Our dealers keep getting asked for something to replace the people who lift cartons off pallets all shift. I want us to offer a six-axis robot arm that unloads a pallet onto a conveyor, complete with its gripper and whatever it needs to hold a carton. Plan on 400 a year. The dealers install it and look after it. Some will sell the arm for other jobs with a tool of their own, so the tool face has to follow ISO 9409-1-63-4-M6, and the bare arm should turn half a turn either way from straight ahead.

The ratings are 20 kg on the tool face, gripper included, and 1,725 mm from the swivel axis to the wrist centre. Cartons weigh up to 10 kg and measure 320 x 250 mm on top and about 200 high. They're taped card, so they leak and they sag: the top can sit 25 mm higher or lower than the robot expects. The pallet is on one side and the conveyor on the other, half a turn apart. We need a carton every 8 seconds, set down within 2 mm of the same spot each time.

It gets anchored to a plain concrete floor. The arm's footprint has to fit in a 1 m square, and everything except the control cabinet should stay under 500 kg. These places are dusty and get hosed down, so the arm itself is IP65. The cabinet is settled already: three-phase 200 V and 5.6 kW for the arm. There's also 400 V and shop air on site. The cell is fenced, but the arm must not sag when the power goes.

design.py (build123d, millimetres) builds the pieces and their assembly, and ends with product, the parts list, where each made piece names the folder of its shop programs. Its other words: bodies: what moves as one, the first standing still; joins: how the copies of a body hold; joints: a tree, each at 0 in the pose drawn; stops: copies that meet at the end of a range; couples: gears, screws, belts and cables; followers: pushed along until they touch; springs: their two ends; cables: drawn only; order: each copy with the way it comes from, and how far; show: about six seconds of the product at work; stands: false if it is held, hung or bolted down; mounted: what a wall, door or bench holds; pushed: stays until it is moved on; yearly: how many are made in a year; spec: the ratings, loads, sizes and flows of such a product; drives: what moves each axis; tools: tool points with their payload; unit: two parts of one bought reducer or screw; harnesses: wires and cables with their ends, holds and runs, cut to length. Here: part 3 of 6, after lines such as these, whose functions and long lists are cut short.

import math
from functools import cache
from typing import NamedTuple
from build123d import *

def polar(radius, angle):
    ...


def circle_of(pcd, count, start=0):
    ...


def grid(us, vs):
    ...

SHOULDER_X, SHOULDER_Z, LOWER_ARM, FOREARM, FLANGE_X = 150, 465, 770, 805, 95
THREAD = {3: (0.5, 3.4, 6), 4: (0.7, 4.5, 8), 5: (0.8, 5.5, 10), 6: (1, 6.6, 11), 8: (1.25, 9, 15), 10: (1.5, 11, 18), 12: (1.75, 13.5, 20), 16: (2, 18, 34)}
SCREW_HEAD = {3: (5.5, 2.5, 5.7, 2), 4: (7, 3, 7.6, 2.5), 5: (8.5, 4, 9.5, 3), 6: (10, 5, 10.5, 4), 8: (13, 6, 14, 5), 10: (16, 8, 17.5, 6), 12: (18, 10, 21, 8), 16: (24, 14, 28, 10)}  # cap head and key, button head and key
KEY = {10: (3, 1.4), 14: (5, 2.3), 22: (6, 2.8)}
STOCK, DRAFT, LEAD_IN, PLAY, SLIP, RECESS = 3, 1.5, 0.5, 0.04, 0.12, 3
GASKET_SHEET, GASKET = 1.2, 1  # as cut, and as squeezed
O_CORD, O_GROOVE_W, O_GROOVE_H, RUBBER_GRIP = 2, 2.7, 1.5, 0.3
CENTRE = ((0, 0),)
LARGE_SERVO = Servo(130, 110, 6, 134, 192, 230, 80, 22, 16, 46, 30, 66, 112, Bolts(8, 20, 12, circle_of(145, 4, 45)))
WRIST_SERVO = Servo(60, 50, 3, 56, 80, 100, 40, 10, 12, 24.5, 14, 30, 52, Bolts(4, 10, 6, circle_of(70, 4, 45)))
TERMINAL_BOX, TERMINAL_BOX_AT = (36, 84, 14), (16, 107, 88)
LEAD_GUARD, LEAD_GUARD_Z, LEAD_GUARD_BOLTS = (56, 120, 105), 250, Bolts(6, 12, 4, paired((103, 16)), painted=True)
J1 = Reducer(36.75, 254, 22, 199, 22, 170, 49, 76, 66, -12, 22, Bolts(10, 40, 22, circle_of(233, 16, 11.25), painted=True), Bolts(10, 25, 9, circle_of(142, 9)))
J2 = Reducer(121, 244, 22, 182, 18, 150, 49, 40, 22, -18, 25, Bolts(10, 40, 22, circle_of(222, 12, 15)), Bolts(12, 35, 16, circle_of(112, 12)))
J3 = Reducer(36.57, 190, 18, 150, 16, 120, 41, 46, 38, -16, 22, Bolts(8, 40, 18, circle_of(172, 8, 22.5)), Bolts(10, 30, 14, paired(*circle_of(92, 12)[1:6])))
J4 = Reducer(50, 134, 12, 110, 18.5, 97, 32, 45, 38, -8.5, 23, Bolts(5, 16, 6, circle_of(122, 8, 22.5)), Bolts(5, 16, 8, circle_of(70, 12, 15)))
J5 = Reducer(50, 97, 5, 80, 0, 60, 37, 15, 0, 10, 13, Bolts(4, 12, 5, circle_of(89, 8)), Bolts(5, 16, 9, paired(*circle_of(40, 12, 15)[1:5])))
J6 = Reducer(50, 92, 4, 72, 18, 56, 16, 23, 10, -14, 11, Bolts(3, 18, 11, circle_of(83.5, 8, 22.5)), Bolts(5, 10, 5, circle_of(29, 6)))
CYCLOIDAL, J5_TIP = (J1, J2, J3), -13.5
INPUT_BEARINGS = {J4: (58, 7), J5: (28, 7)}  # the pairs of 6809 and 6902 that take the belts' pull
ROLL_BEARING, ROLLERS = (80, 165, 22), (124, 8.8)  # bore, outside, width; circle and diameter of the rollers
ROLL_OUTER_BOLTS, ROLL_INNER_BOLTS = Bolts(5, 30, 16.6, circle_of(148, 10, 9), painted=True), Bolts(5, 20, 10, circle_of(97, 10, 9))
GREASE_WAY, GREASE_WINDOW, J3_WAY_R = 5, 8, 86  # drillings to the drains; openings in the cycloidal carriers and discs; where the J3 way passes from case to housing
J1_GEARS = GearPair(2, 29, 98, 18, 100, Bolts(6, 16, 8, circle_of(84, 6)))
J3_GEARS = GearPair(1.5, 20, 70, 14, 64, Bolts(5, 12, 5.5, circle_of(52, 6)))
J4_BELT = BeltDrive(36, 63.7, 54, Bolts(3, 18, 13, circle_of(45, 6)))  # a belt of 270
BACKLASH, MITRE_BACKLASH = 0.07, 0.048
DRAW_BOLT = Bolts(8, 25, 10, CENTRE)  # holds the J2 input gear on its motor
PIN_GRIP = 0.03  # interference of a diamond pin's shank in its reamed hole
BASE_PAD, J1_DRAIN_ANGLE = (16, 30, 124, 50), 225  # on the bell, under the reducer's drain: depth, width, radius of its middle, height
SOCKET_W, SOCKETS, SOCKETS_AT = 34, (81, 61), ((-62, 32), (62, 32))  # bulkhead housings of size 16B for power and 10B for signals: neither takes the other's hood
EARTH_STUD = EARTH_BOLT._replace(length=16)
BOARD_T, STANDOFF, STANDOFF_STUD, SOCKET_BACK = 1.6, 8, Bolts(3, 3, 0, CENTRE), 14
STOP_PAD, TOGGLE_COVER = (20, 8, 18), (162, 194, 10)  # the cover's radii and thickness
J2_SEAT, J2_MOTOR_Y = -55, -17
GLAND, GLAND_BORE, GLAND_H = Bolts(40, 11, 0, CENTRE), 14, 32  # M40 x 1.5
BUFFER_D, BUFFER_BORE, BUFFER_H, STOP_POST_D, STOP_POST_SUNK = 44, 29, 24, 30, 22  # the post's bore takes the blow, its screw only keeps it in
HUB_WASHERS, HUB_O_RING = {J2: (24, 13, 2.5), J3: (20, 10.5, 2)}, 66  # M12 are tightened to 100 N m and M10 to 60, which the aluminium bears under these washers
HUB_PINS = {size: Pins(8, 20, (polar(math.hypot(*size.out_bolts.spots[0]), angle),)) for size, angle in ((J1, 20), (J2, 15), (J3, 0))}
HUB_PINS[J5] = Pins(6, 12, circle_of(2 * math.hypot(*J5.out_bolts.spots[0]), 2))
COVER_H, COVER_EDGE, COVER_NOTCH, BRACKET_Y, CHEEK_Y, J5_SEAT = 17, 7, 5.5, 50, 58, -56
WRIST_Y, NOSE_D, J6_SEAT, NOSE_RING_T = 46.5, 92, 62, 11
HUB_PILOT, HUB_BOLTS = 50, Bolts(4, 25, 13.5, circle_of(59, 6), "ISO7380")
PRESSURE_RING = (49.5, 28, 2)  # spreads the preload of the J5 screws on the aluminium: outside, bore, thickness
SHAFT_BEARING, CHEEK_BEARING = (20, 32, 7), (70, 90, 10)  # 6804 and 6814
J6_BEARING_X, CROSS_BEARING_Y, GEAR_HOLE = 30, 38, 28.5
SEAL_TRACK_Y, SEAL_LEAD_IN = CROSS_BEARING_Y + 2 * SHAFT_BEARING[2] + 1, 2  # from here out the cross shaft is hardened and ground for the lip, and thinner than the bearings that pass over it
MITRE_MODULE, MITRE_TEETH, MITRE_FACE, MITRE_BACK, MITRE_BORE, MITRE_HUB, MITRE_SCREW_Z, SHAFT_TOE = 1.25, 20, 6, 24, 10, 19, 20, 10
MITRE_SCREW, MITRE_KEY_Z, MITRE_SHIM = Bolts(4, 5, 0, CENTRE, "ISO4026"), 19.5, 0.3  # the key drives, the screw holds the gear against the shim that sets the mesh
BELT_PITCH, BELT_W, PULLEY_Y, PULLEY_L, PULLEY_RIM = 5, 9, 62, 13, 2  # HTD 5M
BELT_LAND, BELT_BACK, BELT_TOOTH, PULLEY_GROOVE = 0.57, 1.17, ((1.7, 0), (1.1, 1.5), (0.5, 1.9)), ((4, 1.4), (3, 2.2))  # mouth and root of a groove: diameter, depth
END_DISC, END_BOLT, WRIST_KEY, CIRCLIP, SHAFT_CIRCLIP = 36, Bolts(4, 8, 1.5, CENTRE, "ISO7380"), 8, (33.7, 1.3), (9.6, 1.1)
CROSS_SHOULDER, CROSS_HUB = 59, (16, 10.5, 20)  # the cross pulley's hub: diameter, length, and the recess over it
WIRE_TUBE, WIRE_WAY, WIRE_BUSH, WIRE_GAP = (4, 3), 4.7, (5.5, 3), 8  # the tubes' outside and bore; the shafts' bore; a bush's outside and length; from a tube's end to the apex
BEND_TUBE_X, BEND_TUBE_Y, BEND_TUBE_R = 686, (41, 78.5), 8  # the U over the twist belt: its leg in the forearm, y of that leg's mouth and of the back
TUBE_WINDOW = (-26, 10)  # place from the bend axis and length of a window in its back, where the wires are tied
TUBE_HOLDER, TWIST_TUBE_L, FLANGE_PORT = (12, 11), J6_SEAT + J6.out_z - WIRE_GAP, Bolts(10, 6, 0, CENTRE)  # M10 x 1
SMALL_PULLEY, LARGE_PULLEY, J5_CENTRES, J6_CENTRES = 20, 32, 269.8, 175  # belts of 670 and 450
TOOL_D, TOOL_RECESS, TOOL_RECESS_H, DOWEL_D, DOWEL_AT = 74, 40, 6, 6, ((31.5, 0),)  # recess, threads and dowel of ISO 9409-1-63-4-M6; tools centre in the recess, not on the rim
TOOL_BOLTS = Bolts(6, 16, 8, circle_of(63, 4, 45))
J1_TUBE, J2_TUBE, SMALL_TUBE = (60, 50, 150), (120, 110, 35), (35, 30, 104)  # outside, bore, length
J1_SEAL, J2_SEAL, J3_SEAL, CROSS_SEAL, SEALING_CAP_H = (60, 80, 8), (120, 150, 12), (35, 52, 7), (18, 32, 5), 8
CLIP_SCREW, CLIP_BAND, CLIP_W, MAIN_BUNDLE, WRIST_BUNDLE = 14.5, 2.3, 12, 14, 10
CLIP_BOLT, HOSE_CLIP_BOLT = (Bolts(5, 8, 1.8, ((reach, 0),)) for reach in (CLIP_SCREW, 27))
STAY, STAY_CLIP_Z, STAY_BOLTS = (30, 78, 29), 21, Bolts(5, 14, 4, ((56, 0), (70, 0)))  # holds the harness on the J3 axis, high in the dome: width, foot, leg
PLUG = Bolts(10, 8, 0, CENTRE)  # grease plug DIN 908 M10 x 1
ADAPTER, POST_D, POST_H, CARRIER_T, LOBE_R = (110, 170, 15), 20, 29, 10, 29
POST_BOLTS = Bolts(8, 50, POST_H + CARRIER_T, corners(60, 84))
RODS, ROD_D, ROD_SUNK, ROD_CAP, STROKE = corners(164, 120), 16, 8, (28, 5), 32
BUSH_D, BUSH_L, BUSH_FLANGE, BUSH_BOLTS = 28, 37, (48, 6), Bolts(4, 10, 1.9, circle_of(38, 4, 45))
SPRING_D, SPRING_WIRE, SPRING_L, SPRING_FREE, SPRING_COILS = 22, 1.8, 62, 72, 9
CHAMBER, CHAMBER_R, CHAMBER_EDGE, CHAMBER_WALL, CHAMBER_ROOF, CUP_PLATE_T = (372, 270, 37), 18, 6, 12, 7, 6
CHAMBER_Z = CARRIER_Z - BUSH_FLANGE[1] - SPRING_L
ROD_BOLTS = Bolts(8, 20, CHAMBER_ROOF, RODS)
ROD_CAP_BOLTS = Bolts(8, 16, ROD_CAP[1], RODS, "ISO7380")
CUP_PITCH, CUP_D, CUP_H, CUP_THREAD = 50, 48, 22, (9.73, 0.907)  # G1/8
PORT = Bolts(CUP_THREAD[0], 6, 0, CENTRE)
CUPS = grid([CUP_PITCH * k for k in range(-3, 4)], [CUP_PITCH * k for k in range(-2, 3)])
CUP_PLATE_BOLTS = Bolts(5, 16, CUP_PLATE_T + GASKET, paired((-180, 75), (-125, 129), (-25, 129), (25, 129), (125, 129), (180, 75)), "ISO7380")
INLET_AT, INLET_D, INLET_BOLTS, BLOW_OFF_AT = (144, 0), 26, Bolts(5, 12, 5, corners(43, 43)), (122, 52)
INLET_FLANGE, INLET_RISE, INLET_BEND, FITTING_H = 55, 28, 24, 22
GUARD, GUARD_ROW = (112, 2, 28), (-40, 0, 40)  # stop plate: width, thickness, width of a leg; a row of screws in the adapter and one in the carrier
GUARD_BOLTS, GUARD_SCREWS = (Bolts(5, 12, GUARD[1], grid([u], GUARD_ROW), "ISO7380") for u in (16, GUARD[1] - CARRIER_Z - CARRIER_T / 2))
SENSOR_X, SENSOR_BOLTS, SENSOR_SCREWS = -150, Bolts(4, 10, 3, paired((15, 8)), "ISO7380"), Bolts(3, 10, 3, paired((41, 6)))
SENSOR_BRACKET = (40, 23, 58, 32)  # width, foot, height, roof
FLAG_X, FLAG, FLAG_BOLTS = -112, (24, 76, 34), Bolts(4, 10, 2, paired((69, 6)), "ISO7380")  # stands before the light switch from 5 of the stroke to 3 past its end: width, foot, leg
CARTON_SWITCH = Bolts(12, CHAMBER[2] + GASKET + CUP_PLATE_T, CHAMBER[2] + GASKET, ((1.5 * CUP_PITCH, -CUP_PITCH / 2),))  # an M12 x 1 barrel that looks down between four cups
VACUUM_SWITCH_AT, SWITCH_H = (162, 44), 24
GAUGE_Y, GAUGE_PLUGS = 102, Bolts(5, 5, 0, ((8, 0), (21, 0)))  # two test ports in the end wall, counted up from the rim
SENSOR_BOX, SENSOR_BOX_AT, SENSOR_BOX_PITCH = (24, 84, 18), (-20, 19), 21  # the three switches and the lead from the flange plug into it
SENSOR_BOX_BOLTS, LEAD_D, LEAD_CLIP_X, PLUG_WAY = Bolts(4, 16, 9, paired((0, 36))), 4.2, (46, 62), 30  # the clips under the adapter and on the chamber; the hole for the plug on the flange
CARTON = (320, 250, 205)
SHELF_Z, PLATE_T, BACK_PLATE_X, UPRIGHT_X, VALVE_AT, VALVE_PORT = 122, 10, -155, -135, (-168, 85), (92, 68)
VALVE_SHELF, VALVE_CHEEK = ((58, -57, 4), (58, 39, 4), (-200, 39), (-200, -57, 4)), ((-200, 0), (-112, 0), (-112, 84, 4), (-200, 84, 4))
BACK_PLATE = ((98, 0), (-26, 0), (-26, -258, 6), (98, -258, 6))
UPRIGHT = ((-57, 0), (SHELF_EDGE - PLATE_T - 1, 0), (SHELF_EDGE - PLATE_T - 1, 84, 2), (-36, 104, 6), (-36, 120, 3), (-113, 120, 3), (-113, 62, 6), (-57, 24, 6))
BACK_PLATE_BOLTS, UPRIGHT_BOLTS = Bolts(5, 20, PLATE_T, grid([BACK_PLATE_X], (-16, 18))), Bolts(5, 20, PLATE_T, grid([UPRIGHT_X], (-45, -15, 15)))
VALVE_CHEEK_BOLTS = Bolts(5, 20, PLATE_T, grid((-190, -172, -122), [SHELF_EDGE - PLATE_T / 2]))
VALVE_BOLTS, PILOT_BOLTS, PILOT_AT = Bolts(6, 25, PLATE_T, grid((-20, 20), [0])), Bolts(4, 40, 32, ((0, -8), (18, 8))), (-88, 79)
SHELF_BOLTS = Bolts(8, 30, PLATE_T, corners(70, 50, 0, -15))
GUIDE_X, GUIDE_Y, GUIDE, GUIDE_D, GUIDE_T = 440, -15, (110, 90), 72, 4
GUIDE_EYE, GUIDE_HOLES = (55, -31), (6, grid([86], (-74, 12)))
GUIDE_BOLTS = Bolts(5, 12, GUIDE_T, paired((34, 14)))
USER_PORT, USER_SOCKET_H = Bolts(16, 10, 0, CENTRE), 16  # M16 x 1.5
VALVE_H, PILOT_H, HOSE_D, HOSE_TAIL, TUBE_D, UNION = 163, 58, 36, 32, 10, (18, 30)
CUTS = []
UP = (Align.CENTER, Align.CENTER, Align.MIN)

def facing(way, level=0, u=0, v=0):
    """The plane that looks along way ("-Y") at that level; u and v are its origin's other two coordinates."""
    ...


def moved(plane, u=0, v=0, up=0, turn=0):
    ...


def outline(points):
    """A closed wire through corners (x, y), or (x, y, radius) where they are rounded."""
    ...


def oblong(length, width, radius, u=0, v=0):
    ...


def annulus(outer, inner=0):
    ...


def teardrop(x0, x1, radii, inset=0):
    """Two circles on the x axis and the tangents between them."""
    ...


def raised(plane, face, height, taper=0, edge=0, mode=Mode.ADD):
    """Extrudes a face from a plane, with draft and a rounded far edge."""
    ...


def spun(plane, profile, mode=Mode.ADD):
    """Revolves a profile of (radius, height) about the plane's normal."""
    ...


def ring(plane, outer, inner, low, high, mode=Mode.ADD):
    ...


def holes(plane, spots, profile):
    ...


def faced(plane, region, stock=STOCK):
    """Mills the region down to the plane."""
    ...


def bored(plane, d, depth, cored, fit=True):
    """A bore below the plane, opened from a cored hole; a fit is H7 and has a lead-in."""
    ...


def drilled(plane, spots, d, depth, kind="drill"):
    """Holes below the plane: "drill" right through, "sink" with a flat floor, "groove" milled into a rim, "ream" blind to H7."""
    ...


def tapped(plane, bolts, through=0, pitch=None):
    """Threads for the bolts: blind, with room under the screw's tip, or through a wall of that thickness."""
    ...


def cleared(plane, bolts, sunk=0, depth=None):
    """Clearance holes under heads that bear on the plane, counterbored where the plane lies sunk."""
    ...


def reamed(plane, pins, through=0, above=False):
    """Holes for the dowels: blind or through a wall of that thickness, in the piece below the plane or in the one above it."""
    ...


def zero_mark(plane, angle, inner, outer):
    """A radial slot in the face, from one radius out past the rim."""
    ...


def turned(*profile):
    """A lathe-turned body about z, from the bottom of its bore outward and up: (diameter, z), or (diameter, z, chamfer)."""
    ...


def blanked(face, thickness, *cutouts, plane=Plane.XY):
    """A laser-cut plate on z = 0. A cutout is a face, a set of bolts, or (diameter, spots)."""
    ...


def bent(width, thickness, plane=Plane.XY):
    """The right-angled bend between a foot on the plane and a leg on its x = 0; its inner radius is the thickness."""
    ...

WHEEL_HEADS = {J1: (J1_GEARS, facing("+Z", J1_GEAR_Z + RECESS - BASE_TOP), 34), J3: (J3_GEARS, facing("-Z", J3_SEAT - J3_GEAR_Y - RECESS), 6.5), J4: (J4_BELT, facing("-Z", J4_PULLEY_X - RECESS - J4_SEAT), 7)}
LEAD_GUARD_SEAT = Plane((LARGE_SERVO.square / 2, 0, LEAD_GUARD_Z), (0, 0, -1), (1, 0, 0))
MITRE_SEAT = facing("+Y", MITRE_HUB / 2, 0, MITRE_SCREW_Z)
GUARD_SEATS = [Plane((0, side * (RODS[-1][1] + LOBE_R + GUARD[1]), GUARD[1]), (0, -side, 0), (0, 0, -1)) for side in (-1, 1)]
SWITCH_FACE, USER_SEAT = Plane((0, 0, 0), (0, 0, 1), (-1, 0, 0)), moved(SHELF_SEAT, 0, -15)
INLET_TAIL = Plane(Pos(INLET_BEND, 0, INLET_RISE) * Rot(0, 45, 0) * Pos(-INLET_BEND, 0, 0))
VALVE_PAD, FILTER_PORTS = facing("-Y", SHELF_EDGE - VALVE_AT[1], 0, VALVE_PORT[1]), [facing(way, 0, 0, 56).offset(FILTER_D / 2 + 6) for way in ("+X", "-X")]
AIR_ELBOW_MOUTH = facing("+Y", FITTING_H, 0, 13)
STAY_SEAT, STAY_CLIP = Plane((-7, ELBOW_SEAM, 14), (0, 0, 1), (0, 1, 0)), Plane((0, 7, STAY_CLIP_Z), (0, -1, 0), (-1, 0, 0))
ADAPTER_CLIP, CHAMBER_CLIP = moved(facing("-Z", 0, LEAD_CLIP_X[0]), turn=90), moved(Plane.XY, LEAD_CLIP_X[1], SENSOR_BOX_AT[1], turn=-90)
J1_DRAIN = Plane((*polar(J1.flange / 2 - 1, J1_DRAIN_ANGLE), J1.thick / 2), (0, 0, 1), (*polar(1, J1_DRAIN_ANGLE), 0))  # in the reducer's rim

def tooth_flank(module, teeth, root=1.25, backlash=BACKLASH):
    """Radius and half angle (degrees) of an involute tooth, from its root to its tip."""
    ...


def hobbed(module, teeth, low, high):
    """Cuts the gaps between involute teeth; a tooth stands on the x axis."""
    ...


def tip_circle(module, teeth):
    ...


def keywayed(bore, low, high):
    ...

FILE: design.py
def wheel(pair, reducer):
    tip = tip_circle(pair.module, pair.wheel)
    with BuildPart() as gear:
        turned((pair.seat, 0, LEAD_IN), (tip, 0, 0.3), (tip, pair.width, 0.3), (reducer.bore, pair.width, 0.3), (reducer.bore, RECESS, 0.3), (pair.seat, RECESS))
        hobbed(pair.module, pair.wheel, 0, pair.width)
        cleared(facing("+Z", RECESS + pair.bolts.grip), pair.bolts, sunk=pair.width - RECESS - pair.bolts.grip)
    return gear.part


def make_swivel_wheel():
    return wheel(J1_GEARS, J1)


def make_elbow_wheel():
    return wheel(J3_GEARS, J3)


def pitch_radius(teeth):
    return teeth * BELT_PITCH / math.tau


def pulley_outside(teeth):
    return round(2 * (pitch_radius(teeth) - BELT_LAND), 1)


def belt_grooves(teeth, top):
    for d, depth in PULLEY_GROOVE:
        drilled(facing("+Z", top), circle_of(pulley_outside(teeth) + d - 2 * depth, teeth, 180 / teeth), d, PULLEY_L - PULLEY_RIM, "groove")


def pulley(teeth):
    outside, bore = pulley_outside(teeth), WRIST_SERVO.shaft
    with BuildPart() as part:
        turned((bore, 0, 0.3), (outside + 6, 0, 0.3), (outside + 6, PULLEY_RIM, 0.3), (outside, PULLEY_RIM), (outside, PULLEY_L, 0.3), (bore, PULLEY_L, 0.3))
        belt_grooves(teeth, PULLEY_L)
        keywayed(bore, 0, PULLEY_L)
    return part.part


def make_roll_pulley():
    outside, top = pulley_outside(J4_BELT.teeth), RECESS + J4_BELT.bolts.grip
    rim = top - PULLEY_L + PULLEY_RIM
    with BuildPart() as part:
        turned((J4_BELT.seat, 0, LEAD_IN), (outside + 6, 0, 0.3), (outside + 6, rim, 0.3), (outside, rim), (outside, top, 0.3), (J4.bore, top, 0.3), (J4.bore, RECESS, 0.3), (J4_BELT.seat, RECESS))
        belt_grooves(J4_BELT.teeth, top)
        cleared(facing("+Z", top), J4_BELT.bolts)
    return part.part


def make_small_pulley():
    return pulley(SMALL_PULLEY)


def make_large_pulley():
    return pulley(LARGE_PULLEY)


def make_cross_pulley():
    """Its hub is set back, to leave room for the bend of the wires' tube."""
    outside, bore, (hub, length, recess), low = pulley_outside(SMALL_PULLEY), WRIST_SERVO.shaft, CROSS_HUB, CROSS_SHOULDER - PULLEY_Y
    with BuildPart() as part:
        turned((bore, low, 0.3), (hub, low, 0.3), (hub, 0), (outside + 6, 0, 0.3), (outside + 6, PULLEY_RIM, 0.3), (outside, PULLEY_RIM), (outside, PULLEY_L, 0.3),
               (recess, PULLEY_L, 0.3), (recess, low + length), (bore, low + length, 0.3))
        belt_grooves(SMALL_PULLEY, PULLEY_L)
        keywayed(bore, low, low + length)
    return part.part


def make_end_disc():
    with BuildPart() as disc:  # clamps a pulley on its shaft, and is a small pulley's outer flange
        blanked(annulus(END_DISC), END_BOLT.grip, END_BOLT)
    return disc.part


def key_seat(z):
    return facing("+X", WRIST_SERVO.shaft / 2 - 1.8, 0, z)


def wrist_shaft(seat, shoulder, hub, track=0):
    """z = 0 is the apex of the mitre gears. The bearings begin at seat; a hub of that length sits between shoulder and circlip; both ends are keyed. A seal runs on the diameter track."""
    journal, end, back, groove = SHAFT_BEARING[0] + 0.01, WRIST_SERVO.shaft - PLAY / 2, MITRE_BACK + MITRE_SHIM, shoulder + hub
    steps = ((journal, SEAL_TRACK_Y - 1), (track, SEAL_TRACK_Y), (track, shoulder - SEAL_LEAD_IN), (track - 1.5, shoulder)) if track else ((journal, shoulder, LEAD_IN),)
    with BuildPart() as shaft:
        turned((WIRE_WAY, SHAFT_TOE), (MITRE_BORE - PLAY / 2, SHAFT_TOE, LEAD_IN), (MITRE_BORE - PLAY / 2, back), (J6.shaft, back, 0.3), (J6.shaft, seat, 0.3), (journal, seat), *steps,
               (end, shoulder), (end, groove + 2.2, 0.3), (WIRE_WAY, groove + 2.2))
        CUTS.append(dict(kind="neck", d=SHAFT_CIRCLIP[0], low=groove, width=SHAFT_CIRCLIP[1]))
        ring(Plane.XY, end + 1, SHAFT_CIRCLIP[0], groove, groove + SHAFT_CIRCLIP[1], Mode.SUBTRACT)  # DIN 471, 10
        for z in (MITRE_KEY_Z, shoulder + hub / 2):
            faced(key_seat(z), oblong(3, WRIST_KEY, 1.49), 1.8)
        drilled(facing("-Z", SHAFT_TOE), CENTRE, *WIRE_BUSH, "ream")
    return shaft.part


def make_twist_shaft():
    return wrist_shaft(J6_BEARING_X, J6_SEAT - J6.depth, PULLEY_L)


def make_cross_shaft():
    return wrist_shaft(CROSS_BEARING_Y, CROSS_SHOULDER, CROSS_HUB[1], CROSS_SEAL[0])


def make_bend_tube():
    """The origin is the apex of the mitre gears."""
    x, (mouth, back) = BEND_TUBE_X - FOREARM, BEND_TUBE_Y
    with BuildPart() as tube:
        with BuildLine() as path:
            FilletPolyline((0, WIRE_GAP), (0, back), (x, back), (x, mouth), radius=BEND_TUBE_R)
        sweep(facing("+Y", WIRE_GAP) * annulus(*WIRE_TUBE), path.line)
        faced(facing("+Y", back + 0.5, TUBE_WINDOW[0]), oblong(TUBE_WINDOW[1], 16, 3.2), WIRE_TUBE[0] / 2)
    return tube.part


def make_twist_tube():
    with BuildPart() as tube:
        raised(Plane.XY, annulus(*WIRE_TUBE), TWIST_TUBE_L)
    return tube.part


def make_tube_holder():
    (d, length), bore = TUBE_HOLDER, WIRE_TUBE[0] + 0.1
    with BuildPart() as holder:
        turned((bore, 0), (d - PLAY, 0, LEAD_IN), (d - PLAY, length, LEAD_IN), (bore, length))
    return holder.part


def make_wrist_hub():
    seat, top, bore = CROSS_BEARING_Y - WRIST_Y, HUB_BOLTS.grip, SHAFT_BEARING[1]
    journal, lip = CHEEK_BEARING[0] + 0.01, CHEEK_Y - WRIST_Y
    with BuildPart() as hub:
        turned((GEAR_HOLE, seat - 4, 0.3), (HUB_PILOT - PLAY, seat - 4, LEAD_IN), (HUB_PILOT - PLAY, 0), (journal, 0, LEAD_IN), (journal, lip), (journal + 5, lip), (journal + 5, top, 0.3), (bore, top, LEAD_IN), (bore, seat), (GEAR_HOLE, seat))
        groove = seat + 2 * SHAFT_BEARING[2]
        CUTS.append(dict(kind="recess", d=CIRCLIP[0], low=groove, width=CIRCLIP[1]))
        ring(Plane.XY, CIRCLIP[0], 0, groove, groove + CIRCLIP[1], Mode.SUBTRACT)  # DIN 472, 32
        cleared(facing("+Z", top), HUB_BOLTS)
    return hub.part


def make_pressure_ring():
    with BuildPart() as pressure:
        blanked(annulus(*PRESSURE_RING[:2]), PRESSURE_RING[2], J5.out_bolts)
    return pressure.part


def make_nose_ring():
    seat = J6.case_bolts.grip - J6.thick
    with BuildPart() as nose:
        turned((TOOL_D + 1, 0, 0.3), (NOSE_D, 0, 0.3), (NOSE_D, NOSE_RING_T, 0.5), (TOOL_D + 1, NOSE_RING_T, 0.3))
        cleared(facing("+Z", seat), J6.case_bolts, sunk=NOSE_RING_T - seat, depth=seat)
        zero_mark(facing("+Z", NOSE_RING_T), 90, TOOL_D / 2 + 3, NOSE_D / 2 + 3)
    return nose.part


def make_tool_flange():
    top = FLANGE_X - J6_SEAT - J6.out_z
    face, floor = facing("+Z", top), top - TOOL_RECESS_H
    with BuildPart() as flange:
        turned((J6.out_d, -RECESS, LEAD_IN), (TOOL_D, -RECESS, 0.5), (TOOL_D, top, 0.5), (TOOL_RECESS, top, LEAD_IN), (TOOL_RECESS, floor), (FLANGE_PORT.size - 1, floor), (FLANGE_PORT.size - 1, RECESS),
               (TUBE_HOLDER[0], RECESS), (TUBE_HOLDER[0], 0, 0.3), (J6.out_d, 0))
        cleared(facing("+Z", J6.out_bolts.grip), J6.out_bolts, sunk=floor - J6.out_bolts.grip)
        tapped(facing("+Z", floor), FLANGE_PORT, through=floor - RECESS, pitch=1)  # its socket closes the J6 reducer
        zero_mark(face, 90, TOOL_D / 2 - 4, TOOL_D / 2 + 3)
        tapped(face, TOOL_BOLTS)
        drilled(moved(face, turn=-90), DOWEL_AT, DOWEL_D, 6, "ream")
    return flange.part


# Gripper


def make_adapter_plate():
    length, width, thickness = ADAPTER
    top = facing("+Z", thickness)
    with BuildPart() as plate:
        blanked(oblong(length, width, 3), thickness, annulus(PLUG_WAY))
        bored(top, TOOL_RECESS, 4, PLUG_WAY)
        tapped(ADAPTER_CLIP, CLIP_BOLT)
        drilled(top, DOWEL_AT, DOWEL_D, 7, "ream")
        cleared(facing("-Z", thickness - TOOL_BOLTS.grip), TOOL_BOLTS, sunk=thickness - TOOL_BOLTS.grip)
        tapped(top, POST_BOLTS, through=thickness)
        for seat in GUARD_SEATS:
            tapped(-seat.offset(GUARD[1] - thickness), GUARD_BOLTS)
    return plate.part


def make_centring_ring():
    with BuildPart() as centring:
        turned((PLUG_WAY, 0, 0.3), (TOOL_RECESS - PLAY, 0, LEAD_IN), (TOOL_RECESS - PLAY, TOOL_RECESS_H + 3.8, LEAD_IN), (PLUG_WAY, TOOL_RECESS_H + 3.8, 0.3))
    return centring.part


def make_gripper_post():
    with BuildPart() as post:
        turned((THREAD[8][1], 0), (POST_D, 0, 0.5), (POST_D, POST_H, 0.5), (THREAD[8][1], POST_H))
    return post.part


def make_carrier_plate():
    x, y = RODS[-1]
    quarter = ((x - LOBE_R, y - LOBE_R, 12), (x + LOBE_R, y - LOBE_R, LOBE_R - 1), (x + LOBE_R, y + LOBE_R, LOBE_R - 1), (x - LOBE_R + 5, y + LOBE_R, 22), (x - LOBE_R + 5, y - 2, 4),
               (GUARD_ROW[-1] + 9, y - 2, 4), (GUARD_ROW[-1] + 9, y + LOBE_R, 3))
    half = (*((u, -v, r) for u, v, r in quarter[::-1]), *quarter)
    with BuildPart() as carrier:
        blanked(Face(outline((*half, *((-u, -v, r) for u, v, r in half)))), CARRIER_T, POST_BOLTS, (BUSH_D - 2, RODS), annulus(56))
        for spot in RODS:
            seat = facing("-Z", 0, *spot)
            bored(seat, BUSH_D, CARRIER_T + 0.5, BUSH_D - 2)
            tapped(seat, BUSH_BOLTS, through=CARRIER_T)
        tapped(facing("-Z", 0, FLAG_X), FLAG_BOLTS, through=CARRIER_T)
        for way, side in (("-Y", -1), ("+Y", 1)):
            tapped(facing(way, side * (y + LOBE_R), 0, CARRIER_T / 2), GUARD_SCREWS._replace(spots=grid(GUARD_ROW, [0])))
    return carrier.part


def make_guide_rod():
    length = ROD_SUNK + SPRING_L + BUSH_L
    with BuildPart() as rod:
        turned((0, 0), (ROD_D - PLAY / 2, 0, LEAD_IN), (ROD_D - PLAY / 2, length, LEAD_IN), (0, length))
        tapped(facing("-Z"), ROD_BOLTS._replace(spots=CENTRE))
        tapped(facing("+Z", length), ROD_CAP_BOLTS._replace(spots=CENTRE))
    return rod.part


def make_rod_cap():
    with BuildPart() as cap:
        blanked(annulus(ROD_CAP[0], THREAD[8][1]), ROD_CAP[1])
    return cap.part


def make_gripper_spring():
    with BuildPart() as spring:
        ring(Plane.XY, SPRING_D, SPRING_D - 2 * SPRING_WIRE, 0, SPRING_L)
    return spring.part


def make_cup_plate():
    with BuildPart() as plate:
        blanked(oblong(*CHAMBER[:2], CHAMBER_R), CUP_PLATE_T)
        cleared(facing("-Z"), CUP_PLATE_BOLTS, depth=CUP_PLATE_T)
        tapped(facing("-Z"), PORT._replace(spots=CUPS), CUP_PLATE_T, CUP_THREAD[1])
        tapped(facing("-Z", 0, *CARTON_SWITCH.spots[0]), CARTON_SWITCH._replace(spots=CENTRE), CUP_PLATE_T, 1)
    return plate.part


def make_chamber_gasket():
    with BuildPart() as gasket:
        blanked(oblong(*CHAMBER[:2], CHAMBER_R), GASKET_SHEET, CUP_PLATE_BOLTS, oblong(CHAMBER[0] - 2 * CHAMBER_WALL, CHAMBER[1] - 2 * CHAMBER_WALL, 14))
    return gasket.part


def make_inlet_gasket():
    with BuildPart() as gasket:
        blanked(oblong(INLET_FLANGE, INLET_FLANGE, 6), GASKET_SHEET, INLET_BOLTS, annulus(INLET_D))
    return gasket.part


def make_stop_plate():
    width, thickness, leg = GUARD
    a, b, start, end = width / 2, width / 2 - leg, 2 * thickness, thickness - CHAMBER_Z - STROKE
    with BuildPart() as plate:  # folded over the adapter; its legs end the springs' stroke
        blanked(tab(start, 24, width), thickness, GUARD_BOLTS)
        bent(width, thickness)
        legs = Face(outline(((start, -a), (end, -a, 3), (end, -b, 3), (end - 30, -b, 5), (end - 30, b, 5), (end, b, 3), (end, a, 3), (start, a))))
        blanked(legs, thickness, GUARD_SCREWS, oblong(18, 78, 3, 30), plane=leg_plane(thickness))
    return plate.part


def leg_plane(thickness):
    """The upright leg of a bent bracket: u runs up and v along y."""
    return Plane((thickness, 0, 0), (0, 0, 1), (-1, 0, 0))


def tab(start, end, width):
    return Face(outline(((start, -width / 2), (end, -width / 2, 3), (end, width / 2, 3), (start, width / 2))))


def make_sensor_bracket():
    (width, foot, height, roof), thickness = SENSOR_BRACKET, SENSOR_BOLTS.grip
    top = Plane((thickness, 0, height), (-1, 0, 0), (0, 0, -1))
    with BuildPart() as bracket:
        blanked(tab(2 * thickness, foot, width), thickness, SENSOR_BOLTS)
        bent(width, thickness)
        blanked(oblong(height - 4 * thickness, width, 0, height / 2), thickness, SENSOR_SCREWS, plane=leg_plane(thickness))
        bent(width, thickness, top)
        blanked(tab(2 * thickness, roof, width), thickness, plane=top)
    return bracket.part


def angle_bracket(width, foot, leg, bolts):
    thickness = bolts.grip
    blanked(tab(2 * thickness, foot, width), thickness, bolts)
    bent(width, thickness)
    blanked(tab(2 * thickness, leg, width), thickness, plane=leg_plane(thickness))


def make_sensor_flag():
    with BuildPart() as flag:
        angle_bracket(*FLAG, FLAG_BOLTS)
    return flag.part


def make_harness_stay():
    with BuildPart() as stay:
        angle_bracket(*STAY, STAY_BOLTS)
        tapped(STAY_CLIP, CLIP_BOLT, through=STAY_BOLTS.grip)
    return stay.part


def make_lead_guard():
    with BuildPart() as guard:  # over the swivel motor's encoder
        angle_bracket(*LEAD_GUARD, LEAD_GUARD_BOLTS)
    return guard.part


# Dress of the arm


def make_hose_guide():
    width, height = GUIDE
    low, high, side = 2 * GUIDE_T, 2 * GUIDE_T + height, 24
    with BuildPart() as guide:
        blanked(tab(low, 44, 2 * side), GUIDE_T, GUIDE_BOLTS)
        bent(2 * side, GUIDE_T)
        frame = Face(outline(((low, side), (low, -side), (low + 6, -side, 2), (low + 6, side - width, 24), (high, side - width, 24), (high, side, 24))))
        blanked(frame, GUIDE_T, (GUIDE_D, [GUIDE_EYE]), GUIDE_HOLES, plane=leg_plane(GUIDE_T))
    return guide.part


def make_valve_shelf():
    with BuildPart() as shelf:
        blanked(Face(outline(VALVE_SHELF)), PLATE_T, (30, [tuple(USER_SEAT.origin)[:2]]))
        for bolts in (SHELF_BOLTS, BACK_PLATE_BOLTS, UPRIGHT_BOLTS, VALVE_CHEEK_BOLTS):
            cleared(facing("+Z", PLATE_T), bolts)
    return shelf.part


def make_valve_cheek():
    with BuildPart() as cheek:  # the vacuum valve hangs on its outer side
        blanked(Face(outline(VALVE_CHEEK)), PLATE_T)
        cleared(facing("+Z", PLATE_T, VALVE_AT[0], VALVE_PORT[1]), VALVE_BOLTS)
        tapped(facing("-Y", 0, 0, PLATE_T / 2), edge_bolts(VALVE_CHEEK_BOLTS, 0))
    return cheek.part


def edge_bolts(bolts, along=1):
    return bolts._replace(spots=tuple((spot[along], 0) for spot in bolts.spots))


def make_back_plate():
    with BuildPart() as plate:
        blanked(Face(outline(BACK_PLATE)), PLATE_T)
        tapped(facing("+Y", 0, 0, PLATE_T / 2), edge_bolts(BACK_PLATE_BOLTS))
    return plate.part


def make_valve_upright():
    with BuildPart() as plate:
        blanked(Face(outline(UPRIGHT)), PLATE_T)
        tapped(facing("-Y", 0, 0, PLATE_T / 2), edge_bolts(UPRIGHT_BOLTS))
        tapped(facing("+Z", PLATE_T, *PILOT_AT), PILOT_BOLTS, through=PLATE_T)
    return plate.part




def hexagon(across):
    return Face(outline(circle_of(across / math.cos(math.pi / 6), 6)))


def threaded(plane, bolts, depth=None):
    floor = -(depth or bolts.length - bolts.grip + 2)
    holes(plane, bolts.spots, ((0, floor), (bolts.size / 2, floor), (bolts.size / 2, 0), (0, 0)))


def threads(plane, bolts, depth=None, male=False, pitch=None):
    ends = [[list(plane.from_local_coords(Vector(*spot, z))) for z in (0, -(depth or bolts.length - bolts.grip + 2))] for spot in bolts.spots]
    return [{"male": male, "d": bolts.size, "pitch": pitch or THREAD[bolts.size][0], "from": a, "to": b} for a, b in ends]


@cache
def make_ring(outer, inner, low, high):
    with BuildPart() as part:
        ring(Plane.XY, outer, inner, low, high)
    return part.part


@cache
def make_screw(standard, size, length):
    r, (cap, key, button, small_key) = size / 2, SCREW_HEAD[size]
    head, top, socket = {
        "ISO4762": (((cap / 2, 0), (cap / 2, 0.9 * size), (cap / 2 - 0.1 * size, size)), size, key),
        "ISO7380": (((button / 2, 0), (button / 2, 0.1 * size), (0.4 * button, 0.4 * size, 0.6 * size), (0.22 * button, 0.55 * size)), 0.55 * size, small_key),
        "ISO4026": ((), 0, r),
        "ISO4017": ((), 0, 0)}[standard]
    with BuildPart() as screw:
        spun(Plane.XY, ((0, -length), (r - 0.4, -length), (r, 0.4 - length), (r, 0), *head, (0, top)))
        if socket:
            raised(facing("-Z", top), hexagon(socket), 0.55 * (top or size), mode=Mode.SUBTRACT)
        else:
            raised(Plane.XY, hexagon(cap), 0.625 * size)
    return screw.part


def make_stop_pad():
    with BuildPart() as pad:
        Box(*STOP_PAD, align=UP)
    return pad.part


def make_grease_plug():
    with BuildPart() as plug:
        ring(Plane.XY, PLUG.size, 0, -PLUG.length, 0)
        ring(Plane.XY, 14, 0, 0, 3)
        raised(facing("-Z", 3), hexagon(5), 5, mode=Mode.SUBTRACT)
    return plug.part


def make_gauge_plug():
    with BuildPart() as plug:
        ring(Plane.XY, GAUGE_PLUGS.size, 0, -GAUGE_PLUGS.length, 0)
        raised(Plane.XY, annulus(8), 2.5, edge=0.5)
        raised(facing("-Z", 2.5), hexagon(2.5), 2.5, mode=Mode.SUBTRACT)
    return plug.part


def make_standoff():
    with BuildPart() as standoff:
        raised(Plane.XY, hexagon(5.5), STANDOFF)
        ring(Plane.XY, STANDOFF_STUD.size, 0, -STANDOFF_STUD.length, 0)
        threaded(facing("+Z", STANDOFF), STANDOFF_STUD, 6)
    return standoff.part


def make_buffer():
    return make_ring(BUFFER_D, BUFFER_BORE, 0, BUFFER_H - 1)


def make_hub_washer(size):
    outer, bore, thick = HUB_WASHERS[size]
    return make_ring(outer, bore, 0, thick)

def make_dowel(pins):
    r, end = pins.size / 2, pins.size / 10
    with BuildPart() as dowel:
        spun(Plane.XY, ((0, 0), (r - end, 0), (r, end), (r, pins.length - end), (r - end, pins.length), (0, pins.length)))
    return dowel.part


def make_diamond_pin(pins):
    """Its head is a sliding fit that bears on two narrow lands, and leaves room along x."""
    d, half, end = pins.size, pins.length / 2, pins.size / 10
    r, head = (d + PIN_GRIP) / 2, (d - PLAY) / 2
    with BuildPart() as pin:
        spun(Plane.XY, ((0, 0), (r - end, 0), (r, end), (r, half), (head, half), (head, pins.length - end), (head - end, pins.length), (0, pins.length)))
        raised(facing("+Z", half), annulus(2 * d) - Face(outline(((0.4 * d, 0), (0, 0.6 * d), (-0.4 * d, 0), (0, -0.6 * d)))), half, mode=Mode.SUBTRACT)
    return pin.part


def make_earth_nut():
    with BuildPart() as nut:
        raised(Plane.XY, hexagon(10) - annulus(EARTH_STUD.size), 5.2)
    return nut.part


@cache
def make_o_ring(bore):
    with BuildPart() as seal:
        Torus((bore + O_CORD) / 2, O_CORD / 2)
    return seal.part


def make_sealing_cap():
    with BuildPart() as cap:
        ring(Plane.XY, SMALL_TUBE[0] + RUBBER_GRIP, 0, 0, SEALING_CAP_H)
        ring(Plane.XY, SMALL_TUBE[0] - 4, 0, 0, SEALING_CAP_H - 2, Mode.SUBTRACT)
    return cap.part


def make_clip(bundle, bolt=CLIP_BOLT):
    eye, reach = facing("+Y", 0, 0, bundle / 2 + CLIP_BAND), bolt.spots[0][0]
    with BuildPart() as clip:
        raised(Plane.XY, oblong(reach + 5, CLIP_W - 0.2, 1, reach / 2 + 3.5), bolt.grip)
        ring(eye, bundle + 2 * CLIP_BAND - 0.1, bundle, -CLIP_W / 2, CLIP_W / 2)
        ring(facing("+Z", 0, reach), THREAD[bolt.size][1], 0, 0, bolt.grip, Mode.SUBTRACT)
    return clip.part


def make_shaft_seal(bore, outer, width):
    r, rim = (bore - RUBBER_GRIP) / 2, (outer + RUBBER_GRIP) / 2
    with BuildPart() as seal:
        spun(Plane.XY, ((r + 1, 0), (rim, 0), (rim, width), (rim - 2, width), (rim - 2, 2), (r + 3, 2), (r + 2.5, width - 1), (r, width - 1), (r, width - 2.5)))
    return seal.part


def make_circlip():
    with BuildPart() as clip:
        ring(Plane.XY, CIRCLIP[0] - 0.1, 27.5, 0, CIRCLIP[1] - 0.1)
        raised(Plane.XY, oblong(10, 7, 0, 15), CIRCLIP[1], mode=Mode.SUBTRACT)
    return clip.part


def make_shaft_circlip():
    groove, width = SHAFT_CIRCLIP
    with BuildPart() as clip:
        ring(Plane.XY, groove + 3.6, groove, 0, width - 0.1)
        raised(Plane.XY, oblong(6, 2, 0, -6), width, mode=Mode.SUBTRACT)
    return clip.part


def make_wire_bush():
    return make_ring(WIRE_BUSH[0] + PLAY, WIRE_TUBE[0] + 0.06, 0, WIRE_BUSH[1])


def make_key():
    with BuildPart() as key:
        raised(Plane.XY, oblong(3 - PLAY / 2, WRIST_KEY - 0.1, 1.48), 3)
    return key.part


def keyed_end(d, tip, shoulder):
    """A shaft end with its DIN 6885 key; the small ones are tapped for an end screw."""
    width, depth = KEY[d]
    ring(Plane.XY, d - PLAY / 2, 0, tip, shoulder)
    raised(facing("+X", d / 2 - 2, 0, (tip + shoulder) / 2), oblong(width - PLAY, shoulder - tip - 2, width / 2 - 0.1), depth + 1.8)
    if d == WRIST_SERVO.shaft:
        threaded(facing("-Z", tip), END_BOLT)


def keyed_bore(d, low, high):
    width, depth = KEY[d]
    ring(Plane.XY, d, 0, low, high, Mode.SUBTRACT)
    raised(facing("+Z", low), oblong(d / 2 + depth, width, 0, d / 4 + depth / 2), high - low, mode=Mode.SUBTRACT)


def motor_section(motor):
    """The square body, notched for the flange's screws."""
    half, notch = motor.square / 2, motor.bolts.spots[0][0] - SCREW_HEAD[motor.bolts.size][0] / 2 - 1
    quarter = ((half, notch, 1.5), (notch, notch, half / 10), (notch, half, 1.5))
    return Face(outline([(u * c - v * s, u * s + v * c, r) for c, s in circle_of(2, 4) for u, v, r in quarter]))


def motor_bearing_seats(motor):
    return facing("+Z", 1), facing("+Z", motor.stator - motor.bolts.grip - 1)


@cache
def make_motor_case(motor):
    wall = motor.bolts.grip
    with BuildPart() as case:
        raised(Plane.XY, oblong(motor.square, motor.square, wall), wall)
        raised(Plane.XY, motor_section(motor), motor.stator)
        spun(Plane.XY, ((0, -motor.spigot), (motor.pilot / 2 - LEAD_IN, -motor.spigot), ((motor.pilot - PLAY) / 2, LEAD_IN - motor.spigot), ((motor.pilot - PLAY) / 2, 0), (0, 0)))
        for z in (2 * wall, motor.stator - wall):  # seams of the end shields
            raised(facing("+Z", z), oblong(200, 200, 0) - oblong(motor.square - 1.6, motor.square - 1.6, 0), 1, mode=Mode.SUBTRACT)
        ring(Plane.XY, motor.iron, 0, wall + 2, motor.stator - wall - 2, Mode.SUBTRACT)
        ring(Plane.XY, motor.journal + 0.2, 0, -motor.spigot, motor.stator, Mode.SUBTRACT)
        for seat in motor_bearing_seats(motor):
            ring(seat, 2 * motor.journal + 2, 0, 0, wall, Mode.SUBTRACT)
        cleared(facing("+Z", wall), motor.bolts)
    return case.part


def make_motor_stator(motor):
    return make_ring(motor.iron, motor.magnets + 1.5, motor.bolts.grip + 5, motor.stator - motor.bolts.grip - 5)


def make_motor_bearing(motor):
    return make_ring(2 * motor.journal + 2, motor.journal + PLAY, 0, motor.bolts.grip)


@cache
def make_motor_rotor(motor):
    end = 2 * motor.bolts.grip
    with BuildPart() as rotor:
        ring(Plane.XY, motor.journal, 0, -motor.shoulder, motor.brake - 1)
        ring(Plane.XY, motor.magnets, 0, end, motor.stator - end)
        ring(Plane.XY, motor.magnets, 0, motor.stator + 2, motor.stator + 5)  # brake disc
        ring(Plane.XY, 6, 0, motor.brake - 1, motor.length - 5)
        ring(Plane.XY, motor.encoder / 2, 0, motor.length - 6, motor.length - 5)  # code disc
        keyed_end(motor.shaft, -motor.tip, -motor.shoulder)
        if motor == LARGE_SERVO:
            threaded(facing("-Z", -motor.tip), DRAW_BOLT)
    return rotor.part


def motor_sockets(motor):
    """The mouths of the power and encoder sockets."""
    if motor == LARGE_SERVO:
        return [facing("+Z", TERMINAL_BOX_AT[2] + TERMINAL_BOX[2], TERMINAL_BOX_AT[0], TERMINAL_BOX_AT[1] + v) for v in (23, -15)]
    return [facing("-X", -motor.square / 2, 0, motor.brake - motor.square / 7), facing("-X", -motor.encoder / 2 - 2, 0, motor.brake + 7)]


@cache
def make_motor_brake(motor):
    step = motor.stator + 26 if motor == LARGE_SERVO else motor.brake - 1
    with BuildPart() as brake:
        raised(facing("+Z", motor.stator), motor_section(motor), step - motor.stator)
        raised(facing("+Z", motor.stator), annulus(0.9 * motor.square), motor.brake - motor.stator, edge=motor.square / 70)
        ring(Plane.XY, motor.magnets + 2, 0, motor.stator, motor.stator + 5.2, Mode.SUBTRACT)
        ring(Plane.XY, motor.journal + 1, 0, motor.stator, motor.brake, Mode.SUBTRACT)
        if motor == LARGE_SERVO:
            threaded(LEAD_GUARD_SEAT, LEAD_GUARD_BOLTS)
    return brake.part


@cache
def make_motor_encoder(motor):
    back = facing("+Z", motor.brake)
    with BuildPart() as encoder:
        raised(back, annulus(motor.encoder), motor.length - motor.brake, edge=motor.encoder / 16)
        raised(back, oblong(12, 20, 2, 4 - motor.encoder / 2), 14)
        if motor == LARGE_SERVO:  # the cap's flange and its screws
            raised(back, annulus(motor.encoder + 16), 4, edge=1)
            for spot in circle_of(motor.encoder + 7.5, 4, 45):
                ring(moved(back, *spot), 5.5, 2.5, 4, 7)
        ring(back, motor.encoder / 2 + 3, 0, 0, motor.length - motor.brake - 3, Mode.SUBTRACT)
    return encoder.part


def make_terminal_box():
    (u, v, z), (width, length, height) = TERMINAL_BOX_AT, TERMINAL_BOX
    with BuildPart() as box:
        raised(facing("+Z", z), oblong(width, length, 5, u, v), height, edge=1)
        raised(facing("+Y", v - length / 2, u, z + 24), oblong(width + 30, 130, 4), 12, edge=2)
    return box.part


def roller_track(gap):
    """The outline of the row of crossed rollers, from one side of the bearing to the other."""
    r, half, width = ROLLERS[0] / 2 + gap, ROLLERS[1] / math.sqrt(2), ROLL_BEARING[2]
    return (r, 0), (r, width / 2 - half), (r + half, width / 2), (r, width / 2 + half), (r, width)


def make_roll_outer_ring():
    r, width = (ROLL_BEARING[1] - PLAY / 2) / 2, ROLL_BEARING[2]
    with BuildPart() as outer:
        spun(Plane.XY, (*roller_track(0.05), (r - 1, width), (r, width - 1), (r, LEAD_IN), (r - LEAD_IN, 0)))
        cleared(facing("+Z", ROLL_OUTER_BOLTS.grip), ROLL_OUTER_BOLTS, sunk=width - ROLL_OUTER_BOLTS.grip)
    return outer.part


def make_roll_inner_ring():
    r, width = ROLL_BEARING[0] / 2, ROLL_BEARING[2]
    with BuildPart() as inner:
        spun(Plane.XY, (*roller_track(-0.05), (r + LEAD_IN, width), (r, width - LEAD_IN), (r, LEAD_IN), (r + LEAD_IN, 0)))
        threaded(facing("+Z", width), ROLL_INNER_BOLTS, width)
    return inner.part


def reducer_bearing_seats(size):
    return [facing("+Z", size.out_z - size.hub + 1)] * (size != J4) + [facing("+Z", size.low + 1)] * (size in CYCLOIDAL)


def make_reducer_bearing(size):
    return make_ring((size.body + size.out_d) / 2, size.out_d - 8, 0, size.hub - 7)


def input_bearing_seats(size):
    """A belt-driven input runs in one bearing in the case and one in the output."""
    return facing("+Z", 1 - size.depth), facing("+Z", size.out_z - size.hub + 1)


def make_input_bearing(size):
    outer, width = INPUT_BEARINGS[size]
    return make_ring(outer, size.shaft + PLAY, 0, width)


def grease_ways(size):
    """Drillings in a reducer's case, from the room of its gears to the plugs."""
    wall = (size.flange - size.out_d) / 2
    if size == J1:  # one branch leads down behind the lower bearing to the floor
        behind, down = (size.body + size.out_d) / 4 + 1.5, moved(Plane.XY, up=size.low - 3, turn=J1_DRAIN_ANGLE)
        drilled(J1_DRAIN.offset(1), CENTRE, 16, 1, "sink")
        threaded(J1_DRAIN, PLUG)
        drilled(J1_DRAIN, CENTRE, GREASE_WINDOW, wall)
        ring(moved(down, behind), GREASE_WAY, 0, 0, size.thick / 2 - size.low + 3, Mode.SUBTRACT)
        raised(down, oblong(behind - size.shaft / 2 - 4, GREASE_WAY - 1, 0, (behind + size.shaft / 2 + 4) / 2), 3, mode=Mode.SUBTRACT)
    elif size == J3:
        drilled(facing("-Z"), [(0, J3_WAY_R)], GREASE_WAY, size.thick / 2 + 3)
        drilled(facing("-Y", -J3_WAY_R, 0, size.thick / 2), CENTRE, GREASE_WAY - 1, J3_WAY_R - size.out_d / 2)
    elif size == J4:
        for way in ("+X", "-Y"):
            drilled(facing(way, 0, 0, size.thick / 2).offset(size.flange / 2), CENTRE, GREASE_WAY, wall)


def make_reducer_case(size):
    with BuildPart() as case:
        ring(Plane.XY, size.body - PLAY, 0, -size.depth, size.thick if size == J4 else size.out_z - 4)
        ring(Plane.XY, size.flange - PLAY * (size == J4), 0, 0, size.thick)
        ring(Plane.XY, size.out_d + 1, 0, size.low - 1, size.out_z, Mode.SUBTRACT)
        for seat in reducer_bearing_seats(size):
            add(seat * make_reducer_bearing(size), mode=Mode.SUBTRACT)
        if size == J1:
            ring(Plane.XY, J1_SEAL[1], 0, -size.depth, J1_SEAL[2] - size.depth, Mode.SUBTRACT)
            ring(Plane.XY, J1_SEAL[0] + 4, 0, -size.depth, 0, Mode.SUBTRACT)
        elif size not in CYCLOIDAL:
            ring(Plane.XY, size.out_d + 2, size.out_d - 3.4, size.low - 1, size.low + 10)  # circular spline
            ring(Plane.XY, 28 if size == J6 else size.shaft + 0.1, 0, -size.depth, size.low, Mode.SUBTRACT)
        if size in INPUT_BEARINGS:
            add(input_bearing_seats(size)[0] * make_input_bearing(size), mode=Mode.SUBTRACT)
        grease_ways(size)
        seat = min(size.thick, size.case_bolts.grip)
        cleared(facing("+Z", seat), size.case_bolts, sunk=size.thick - seat, depth=seat)
    return case.part


def disc_seats(size):
    low, high = size.low + size.hub - 5, size.out_z - size.hub
    return facing("+Z", low + 0.2), facing("+Z", (low + high) / 2 + 0.2)


def crank_spots(size):
    return circle_of((size.out_d + size.shaft) / 2, 6)


def grease_windows(size, low, high):
    if size in (J1, J3):
        drilled(facing("+Z", high), circle_of(size.shaft + 18, 6, 30), GREASE_WINDOW, high - low)


def make_reducer_disc(size):
    first, second = disc_seats(size)
    with BuildPart() as disc:
        raised(Plane.XY, annulus(size.out_d - 1, size.shaft + 6) - [Pos(*spot) * annulus(size.out_d / 7) for spot in crank_spots(size)], second.origin.Z - first.origin.Z - 0.4)
        grease_windows(size, 0, size.hub)
    return disc.part


def make_reducer_output(size):
    under = size.out_z - size.hub
    with BuildPart() as output:
        ring(Plane.XY, size.out_d - PLAY, 19 if size == J6 else size.shaft + 0.1, under, size.out_z)
        if size in CYCLOIDAL:  # three cranks and three posts join the carrier's two flanges
            ring(Plane.XY, size.out_d - PLAY, size.shaft + 0.1, size.low, size.low + size.hub - 5)
            for spot in crank_spots(size):
                ring(facing("+Z", 0, *spot), size.out_d / 7, 0, size.low, under)
            grease_windows(size, size.low, size.out_z if size == J1 else under)
        else:  # flexspline
            ring(Plane.XY, size.out_d - 4, size.out_d - 6, size.low, under)
        if size in HUB_PINS:
            reamed(facing("+Z", size.out_z), HUB_PINS[size])
        if size == J4:  # its hub centres in the forearm's bearing
            ring(Plane.XY, size.body, ROLL_BEARING[0] - PLAY, size.thick, size.out_z, Mode.SUBTRACT)
        for seat in reducer_bearing_seats(size):
            ring(seat, size.body, size.out_d - 8 - PLAY, -PLAY, size.hub - 7 + PLAY, Mode.SUBTRACT)
        if size in INPUT_BEARINGS:
            add(input_bearing_seats(size)[1] * make_input_bearing(size), mode=Mode.SUBTRACT)
        threaded(facing("+Z", size.out_z), size.out_bolts)
    return output.part


def make_reducer_input(size):
    with BuildPart() as shaft:
        if size not in CYCLOIDAL:  # wave generator
            ring(Plane.XY, size.out_d - 6.1, size.bore, size.low, size.low + 9)
        if size in WHEEL_HEADS:
            pair, head, thick = WHEEL_HEADS[size]
            ring(Plane.XY, size.shaft, size.bore, min(head.origin.Z, size.low + 2), size.thick + 7 if size == J4 else max(head.origin.Z, size.out_z - 6))
            ring(head, pair.seat - PLAY, size.bore, -thick, 0)
            threaded(head, pair.bolts)
            if size in CYCLOIDAL:  # centre gear
                ring(Plane.XY, size.shaft + 5, size.bore, disc_seats(size)[0].origin.Z, size.out_z - size.hub - 0.2)
        elif size == J5:
            ring(Plane.XY, size.shaft, 0, -1, size.out_z - 4)
            keyed_end(WRIST_SERVO.shaft, J5_TIP, -1)
        elif size == J2:
            low, tip = (J2_SEAT - J2_MOTOR_Y + z for z in (LARGE_SERVO.shoulder, LARGE_SERVO.tip))
            ring(Plane.XY, size.shaft, THREAD[DRAW_BOLT.size][1], low, tip + DRAW_BOLT.grip)
            keyed_bore(size.bore, low, tip + 0.5)
        else:
            ring(Plane.XY, size.shaft, 0, -size.depth, PULLEY_L - size.depth)
            keyed_bore(size.bore, -size.depth, PULLEY_L - size.depth)
    return shaft.part


@cache
def make_mitre_gear():
    """z = 0 is the apex of the pitch cone; a tooth stands on the x axis."""
    cone = MITRE_MODULE * MITRE_TEETH / math.sqrt(2)
    flank = [polar(r, half) for r, half in tooth_flank(MITRE_MODULE, MITRE_TEETH * math.sqrt(2), 1.4, MITRE_BACKLASH)]
    tooth, toe = [(u - cone, side * v) for side in (1, -1) for u, v in flank[::side]], 1 - MITRE_FACE / cone
    r, z = ((cone + side * 1.25 * MITRE_MODULE) / math.sqrt(2) for side in (-1, 1))
    heel = Plane((0, 0, 0), (1, 0, -1), (1, 0, 1))
    solid = Solid.make_loft([heel.offset(cone * k) * outline([(u * k, v * k) for u, v in tooth]) for k in (toe + 0.01, 0.99)], ruled=True)
    with BuildPart() as gear:
        spun(Plane.XY, ((MITRE_BORE / 2, z * toe), (r * toe, z * toe), (r, z), (MITRE_HUB / 2, z + r - MITRE_HUB / 2), (MITRE_HUB / 2, MITRE_BACK), (MITRE_BORE / 2, MITRE_BACK)))
        add([Rot(0, 0, 360 * k / MITRE_TEETH) * solid for k in range(MITRE_TEETH)])
        keyed_bore(MITRE_BORE, 0, MITRE_BACK)
        threaded(MITRE_SEAT, MITRE_SCREW)
    return gear.part


def make_belt(centres, teeth):
    """Round a small pulley at the origin and one of so many teeth further along x."""
    radii = pitch_radius(SMALL_PULLEY), pitch_radius(teeth)
    wrap = math.pi / 2 + math.asin((radii[1] - radii[0]) / centres)
    strand = centres * math.sin(wrap)
    half = radii[1] * wrap + strand + radii[0] * (math.pi - wrap)
    count, spots = round(half / BELT_PITCH), []
    for k in range(count):
        s = (k + 0.5) * half / count - radii[1] * wrap
        along, angle = min(max(s / strand, 0), 1), math.degrees(wrap + min(s, 0) / radii[1] + max(s - strand, 0) / radii[0])
        u, v = polar(radii[1] + along * (radii[0] - radii[1]) - BELT_LAND, angle)
        spots += [Pos(centres * (1 - along) + u, side * v) * Rot(0, 0, side * angle) for side in (1, -1)]
    tooth = Face(outline([(-depth, side * width) for side in (1, -1) for width, depth in ((BELT_TOOTH[0][0], -0.3), *BELT_TOOTH[1:])[::side]]))
    window = teardrop(0, centres, radii, BELT_LAND - 0.01) - [spot * tooth for spot in spots]
    with BuildPart() as belt:
        raised(facing("+Z", -BELT_W / 2), teardrop(0, centres, radii, -BELT_BACK) - window, BELT_W)
    return belt.part


def make_base_socket(length, bolts):
    with BuildPart() as socket:
        raised(Plane.XY, oblong(length + 32, SOCKET_W + 9, 4), bolts.grip)
        raised(Plane.XY, oblong(length + 12, SOCKET_W + 8, 5), 26)
        raised(facing("-Z"), oblong(length, SOCKET_W, 2), SOCKET_BACK)
        raised(facing("+Z", 12), oblong(length - 4, SOCKET_W - 1, 3), 14, mode=Mode.SUBTRACT)
        for u in (12 - length / 2, length / 2 - 12):  # pins for the hood's levers
            ring(facing("+Y", 0, u, 16), 6, 0, SOCKET_W / 2 + 2, SOCKET_W / 2 + 9)
            ring(facing("-Y", 0, u, 16), 6, 0, SOCKET_W / 2 + 2, SOCKET_W / 2 + 9)
        cleared(facing("+Z", bolts.grip), bolts)
    return socket.part


def make_cable_gland():
    with BuildPart() as gland:
        ring(Plane.XY, GLAND.size, 0, -GLAND.length, 0)
        raised(Plane.XY, hexagon(46), 7)
        spun(Plane.XY, ((0, 7), (20, 7), (20, 10), (23, 10), (23, GLAND_H, 8), (0, GLAND_H)))
        spun(Plane.XY, ((0, -GLAND.length), (16, -GLAND.length), (16, 8), (GLAND_BORE / 2, GLAND_H - CLIP_W), (GLAND_BORE / 2, GLAND_H), (0, GLAND_H)), Mode.SUBTRACT)
    return gland.part


def make_gland_nut():
    with BuildPart() as nut:
        raised(Plane.XY, hexagon(46) - annulus(GLAND.size), 6)
    return nut.part


def make_user_socket():
    with BuildPart() as socket:
        ring(Plane.XY, USER_PORT.size, 0, -USER_PORT.length, 0)
        raised(Plane.XY, hexagon(19), 4)
        ring(Plane.XY, 12, 0, 4, USER_SOCKET_H)
    return socket.part


def make_flange_socket():
    with BuildPart() as socket:
        ring(Plane.XY, FLANGE_PORT.size, 0, -FLANGE_PORT.length, 0)
        raised(Plane.XY, hexagon(13), 3)
        ring(Plane.XY, 10, 0, 3, TOOL_RECESS_H)
    return socket.part


def make_ball_bush():
    with BuildPart() as bush:
        ring(Plane.XY, BUSH_FLANGE[0], ROD_D + PLAY / 2, 0, BUSH_FLANGE[1])
        ring(Plane.XY, BUSH_D - PLAY / 2, ROD_D + PLAY / 2, BUSH_FLANGE[1] - BUSH_L, 0)
        drilled(facing("+Z", BUSH_FLANGE[1]), BUSH_BOLTS.spots, 7.5, BUSH_FLANGE[1] - BUSH_BOLTS.grip, "sink")
        cleared(facing("+Z", BUSH_BOLTS.grip), BUSH_BOLTS)
    return bush.part


@cache
def make_suction_cup():
    r, stud = CUP_D / 2, PORT.size / 2
    with BuildPart() as cup:
        spun(Plane.XY, ((1.5, PORT.length), (stud, PORT.length), (stud, 0), (14, 0), (15, -4), (r, -8, 1), (16, -13, 1), (r, 2 - CUP_H), (r, -CUP_H), (r - 3, -CUP_H), (13, -13), (19, -8.5), (12, -6), (1.5, -6)))
    return cup.part


def make_hose_elbow():
    bore, rise = annulus(HOSE_TAIL, INLET_D), facing("+Z", INLET_RISE)
    with BuildPart() as elbow:
        raised(Plane.XY, oblong(INLET_FLANGE, INLET_FLANGE, 6) - annulus(INLET_D), INLET_BOLTS.grip - GASKET)
        raised(Plane.XY, bore, INLET_RISE)
        revolve(rise * bore, Axis((INLET_BEND, 0, INLET_RISE), (0, 1, 0)), 45)
        raised(INLET_TAIL, bore, 30)
        cleared(facing("+Z", INLET_BOLTS.grip), INLET_BOLTS)
    return elbow.part


def make_hose_clamp():
    with BuildPart() as clamp:
        ring(Plane.XY, HOSE_D + 4, HOSE_TAIL, -12, 0)
        ring(facing("+Y", 0, HOSE_D / 2 + 4, -6), 8, 0, -10, 12)
    return clamp.part


def make_push_in_fitting():
    with BuildPart() as fitting:
        raised(Plane.XY, hexagon(17), 12)
        ring(Plane.XY, PORT.size, 0, -PORT.length, 0)
        ring(Plane.XY, 16, 0, 12, FITTING_H)
        ring(Plane.XY, 6, 0, -PORT.length, FITTING_H, Mode.SUBTRACT)
    return fitting.part


def make_air_elbow():
    with BuildPart() as elbow:
        ring(Plane.XY, PORT.size, 0, -PORT.length, 0)
        raised(Plane.XY, hexagon(14), 4)
        raised(Plane.XY, annulus(13), 18)
        raised(-AIR_ELBOW_MOUTH, annulus(16), FITTING_H + 9, edge=2)
        ring(Plane.XY, 6, 0, -PORT.length, AIR_ELBOW_MOUTH.origin.Z, Mode.SUBTRACT)
        ring(AIR_ELBOW_MOUTH, 7, 0, -FITTING_H - 4, 0, Mode.SUBTRACT)
    return elbow.part


def make_light_switch():
    with BuildPart() as switch:
        raised(SWITCH_FACE, oblong(20, 20, 2, SENSOR_SCREWS.spots[0][0]), 25, edge=1.5)
        ring(moved(SWITCH_FACE, SENSOR_SCREWS.spots[0][0]), 11, 0, 24, 25, Mode.SUBTRACT)  # window
        threaded(-SWITCH_FACE, SENSOR_SCREWS)
    return switch.part


def make_carton_switch():
    with BuildPart() as switch:
        ring(Plane.XY, CARTON_SWITCH.size, 0, -CARTON_SWITCH.length, SWITCH_H - 6)
        raised(Plane.XY, hexagon(17), 4)  # lock nut
        ring(facing("+Z", -CARTON_SWITCH.length), 9, 0, 0, 1, Mode.SUBTRACT)  # window
    return switch.part


def make_vacuum_switch():
    with BuildPart() as switch:
        ring(Plane.XY, PORT.size, 3, -PORT.length, 0)
        raised(Plane.XY, hexagon(17), 8)
        raised(Plane.XY, annulus(16), SWITCH_H, edge=1.5)
    return switch.part


def make_sensor_box():
    width, length, height = SENSOR_BOX
    with BuildPart() as box:
        raised(Plane.XY, oblong(width, length, 5), height, edge=1)
        cleared(facing("+Z", SENSOR_BOX_BOLTS.grip), SENSOR_BOX_BOLTS, sunk=height - SENSOR_BOX_BOLTS.grip)
    return box.part


def make_carton():
    with BuildPart() as carton:
        raised(facing("-Z"), oblong(*CARTON[:2], 3), CARTON[2], edge=2)
    return carton.part


def make_vacuum_valve():
    reach, level = VALVE_PORT
    with BuildPart() as valve:
        raised(-VALVE_PAD, oblong(56, 24, 5), 24)
        spun(Plane.XY, ((0, 0), (24, 0), (24, 26), (35, 36, 4), (35, 104, 3), (28, 108), (28, VALVE_H, 5), (0, VALVE_H)))
        for way in ("+X", "-X"):  # union nuts and hose tails
            port = facing(way, 0, 0, level)
            ring(port, 50, 0, 0, 44)
            raised(port.offset(40), Face(outline(circle_of(68, 12))), 24)
            ring(port, HOSE_TAIL, 0, 60, reach)
        for spot in circle_of(70, 4, 45):  # ribs and the screws of the head
            raised(facing("+Z", 34, *spot), annulus(13), 70, edge=1.5)
            ring(facing("+Z", 104, *spot), 8, 3, 0, 4)
        ring(Plane.XY, INLET_D, 0, 0, level - 20, Mode.SUBTRACT)  # lets air into the gripper while the blower is shut off
        ring(facing("+X", 0, 0, level), INLET_D, 0, -reach, reach, Mode.SUBTRACT)
        threaded(VALVE_PAD, VALVE_BOLTS)
    return valve.part


def make_valve_pilot():
    with BuildPart() as pilot:
        ring(Plane.XY, 13, 0, 0, PILOT_H)
        raised(facing("+Z", 6), hexagon(24), 30)
    return pilot.part


def make_valve_coil():
    with BuildPart() as coil:
        raised(facing("-Y", -12, 0, 21), oblong(24, 28, 4), 36, edge=2)
    return coil.part
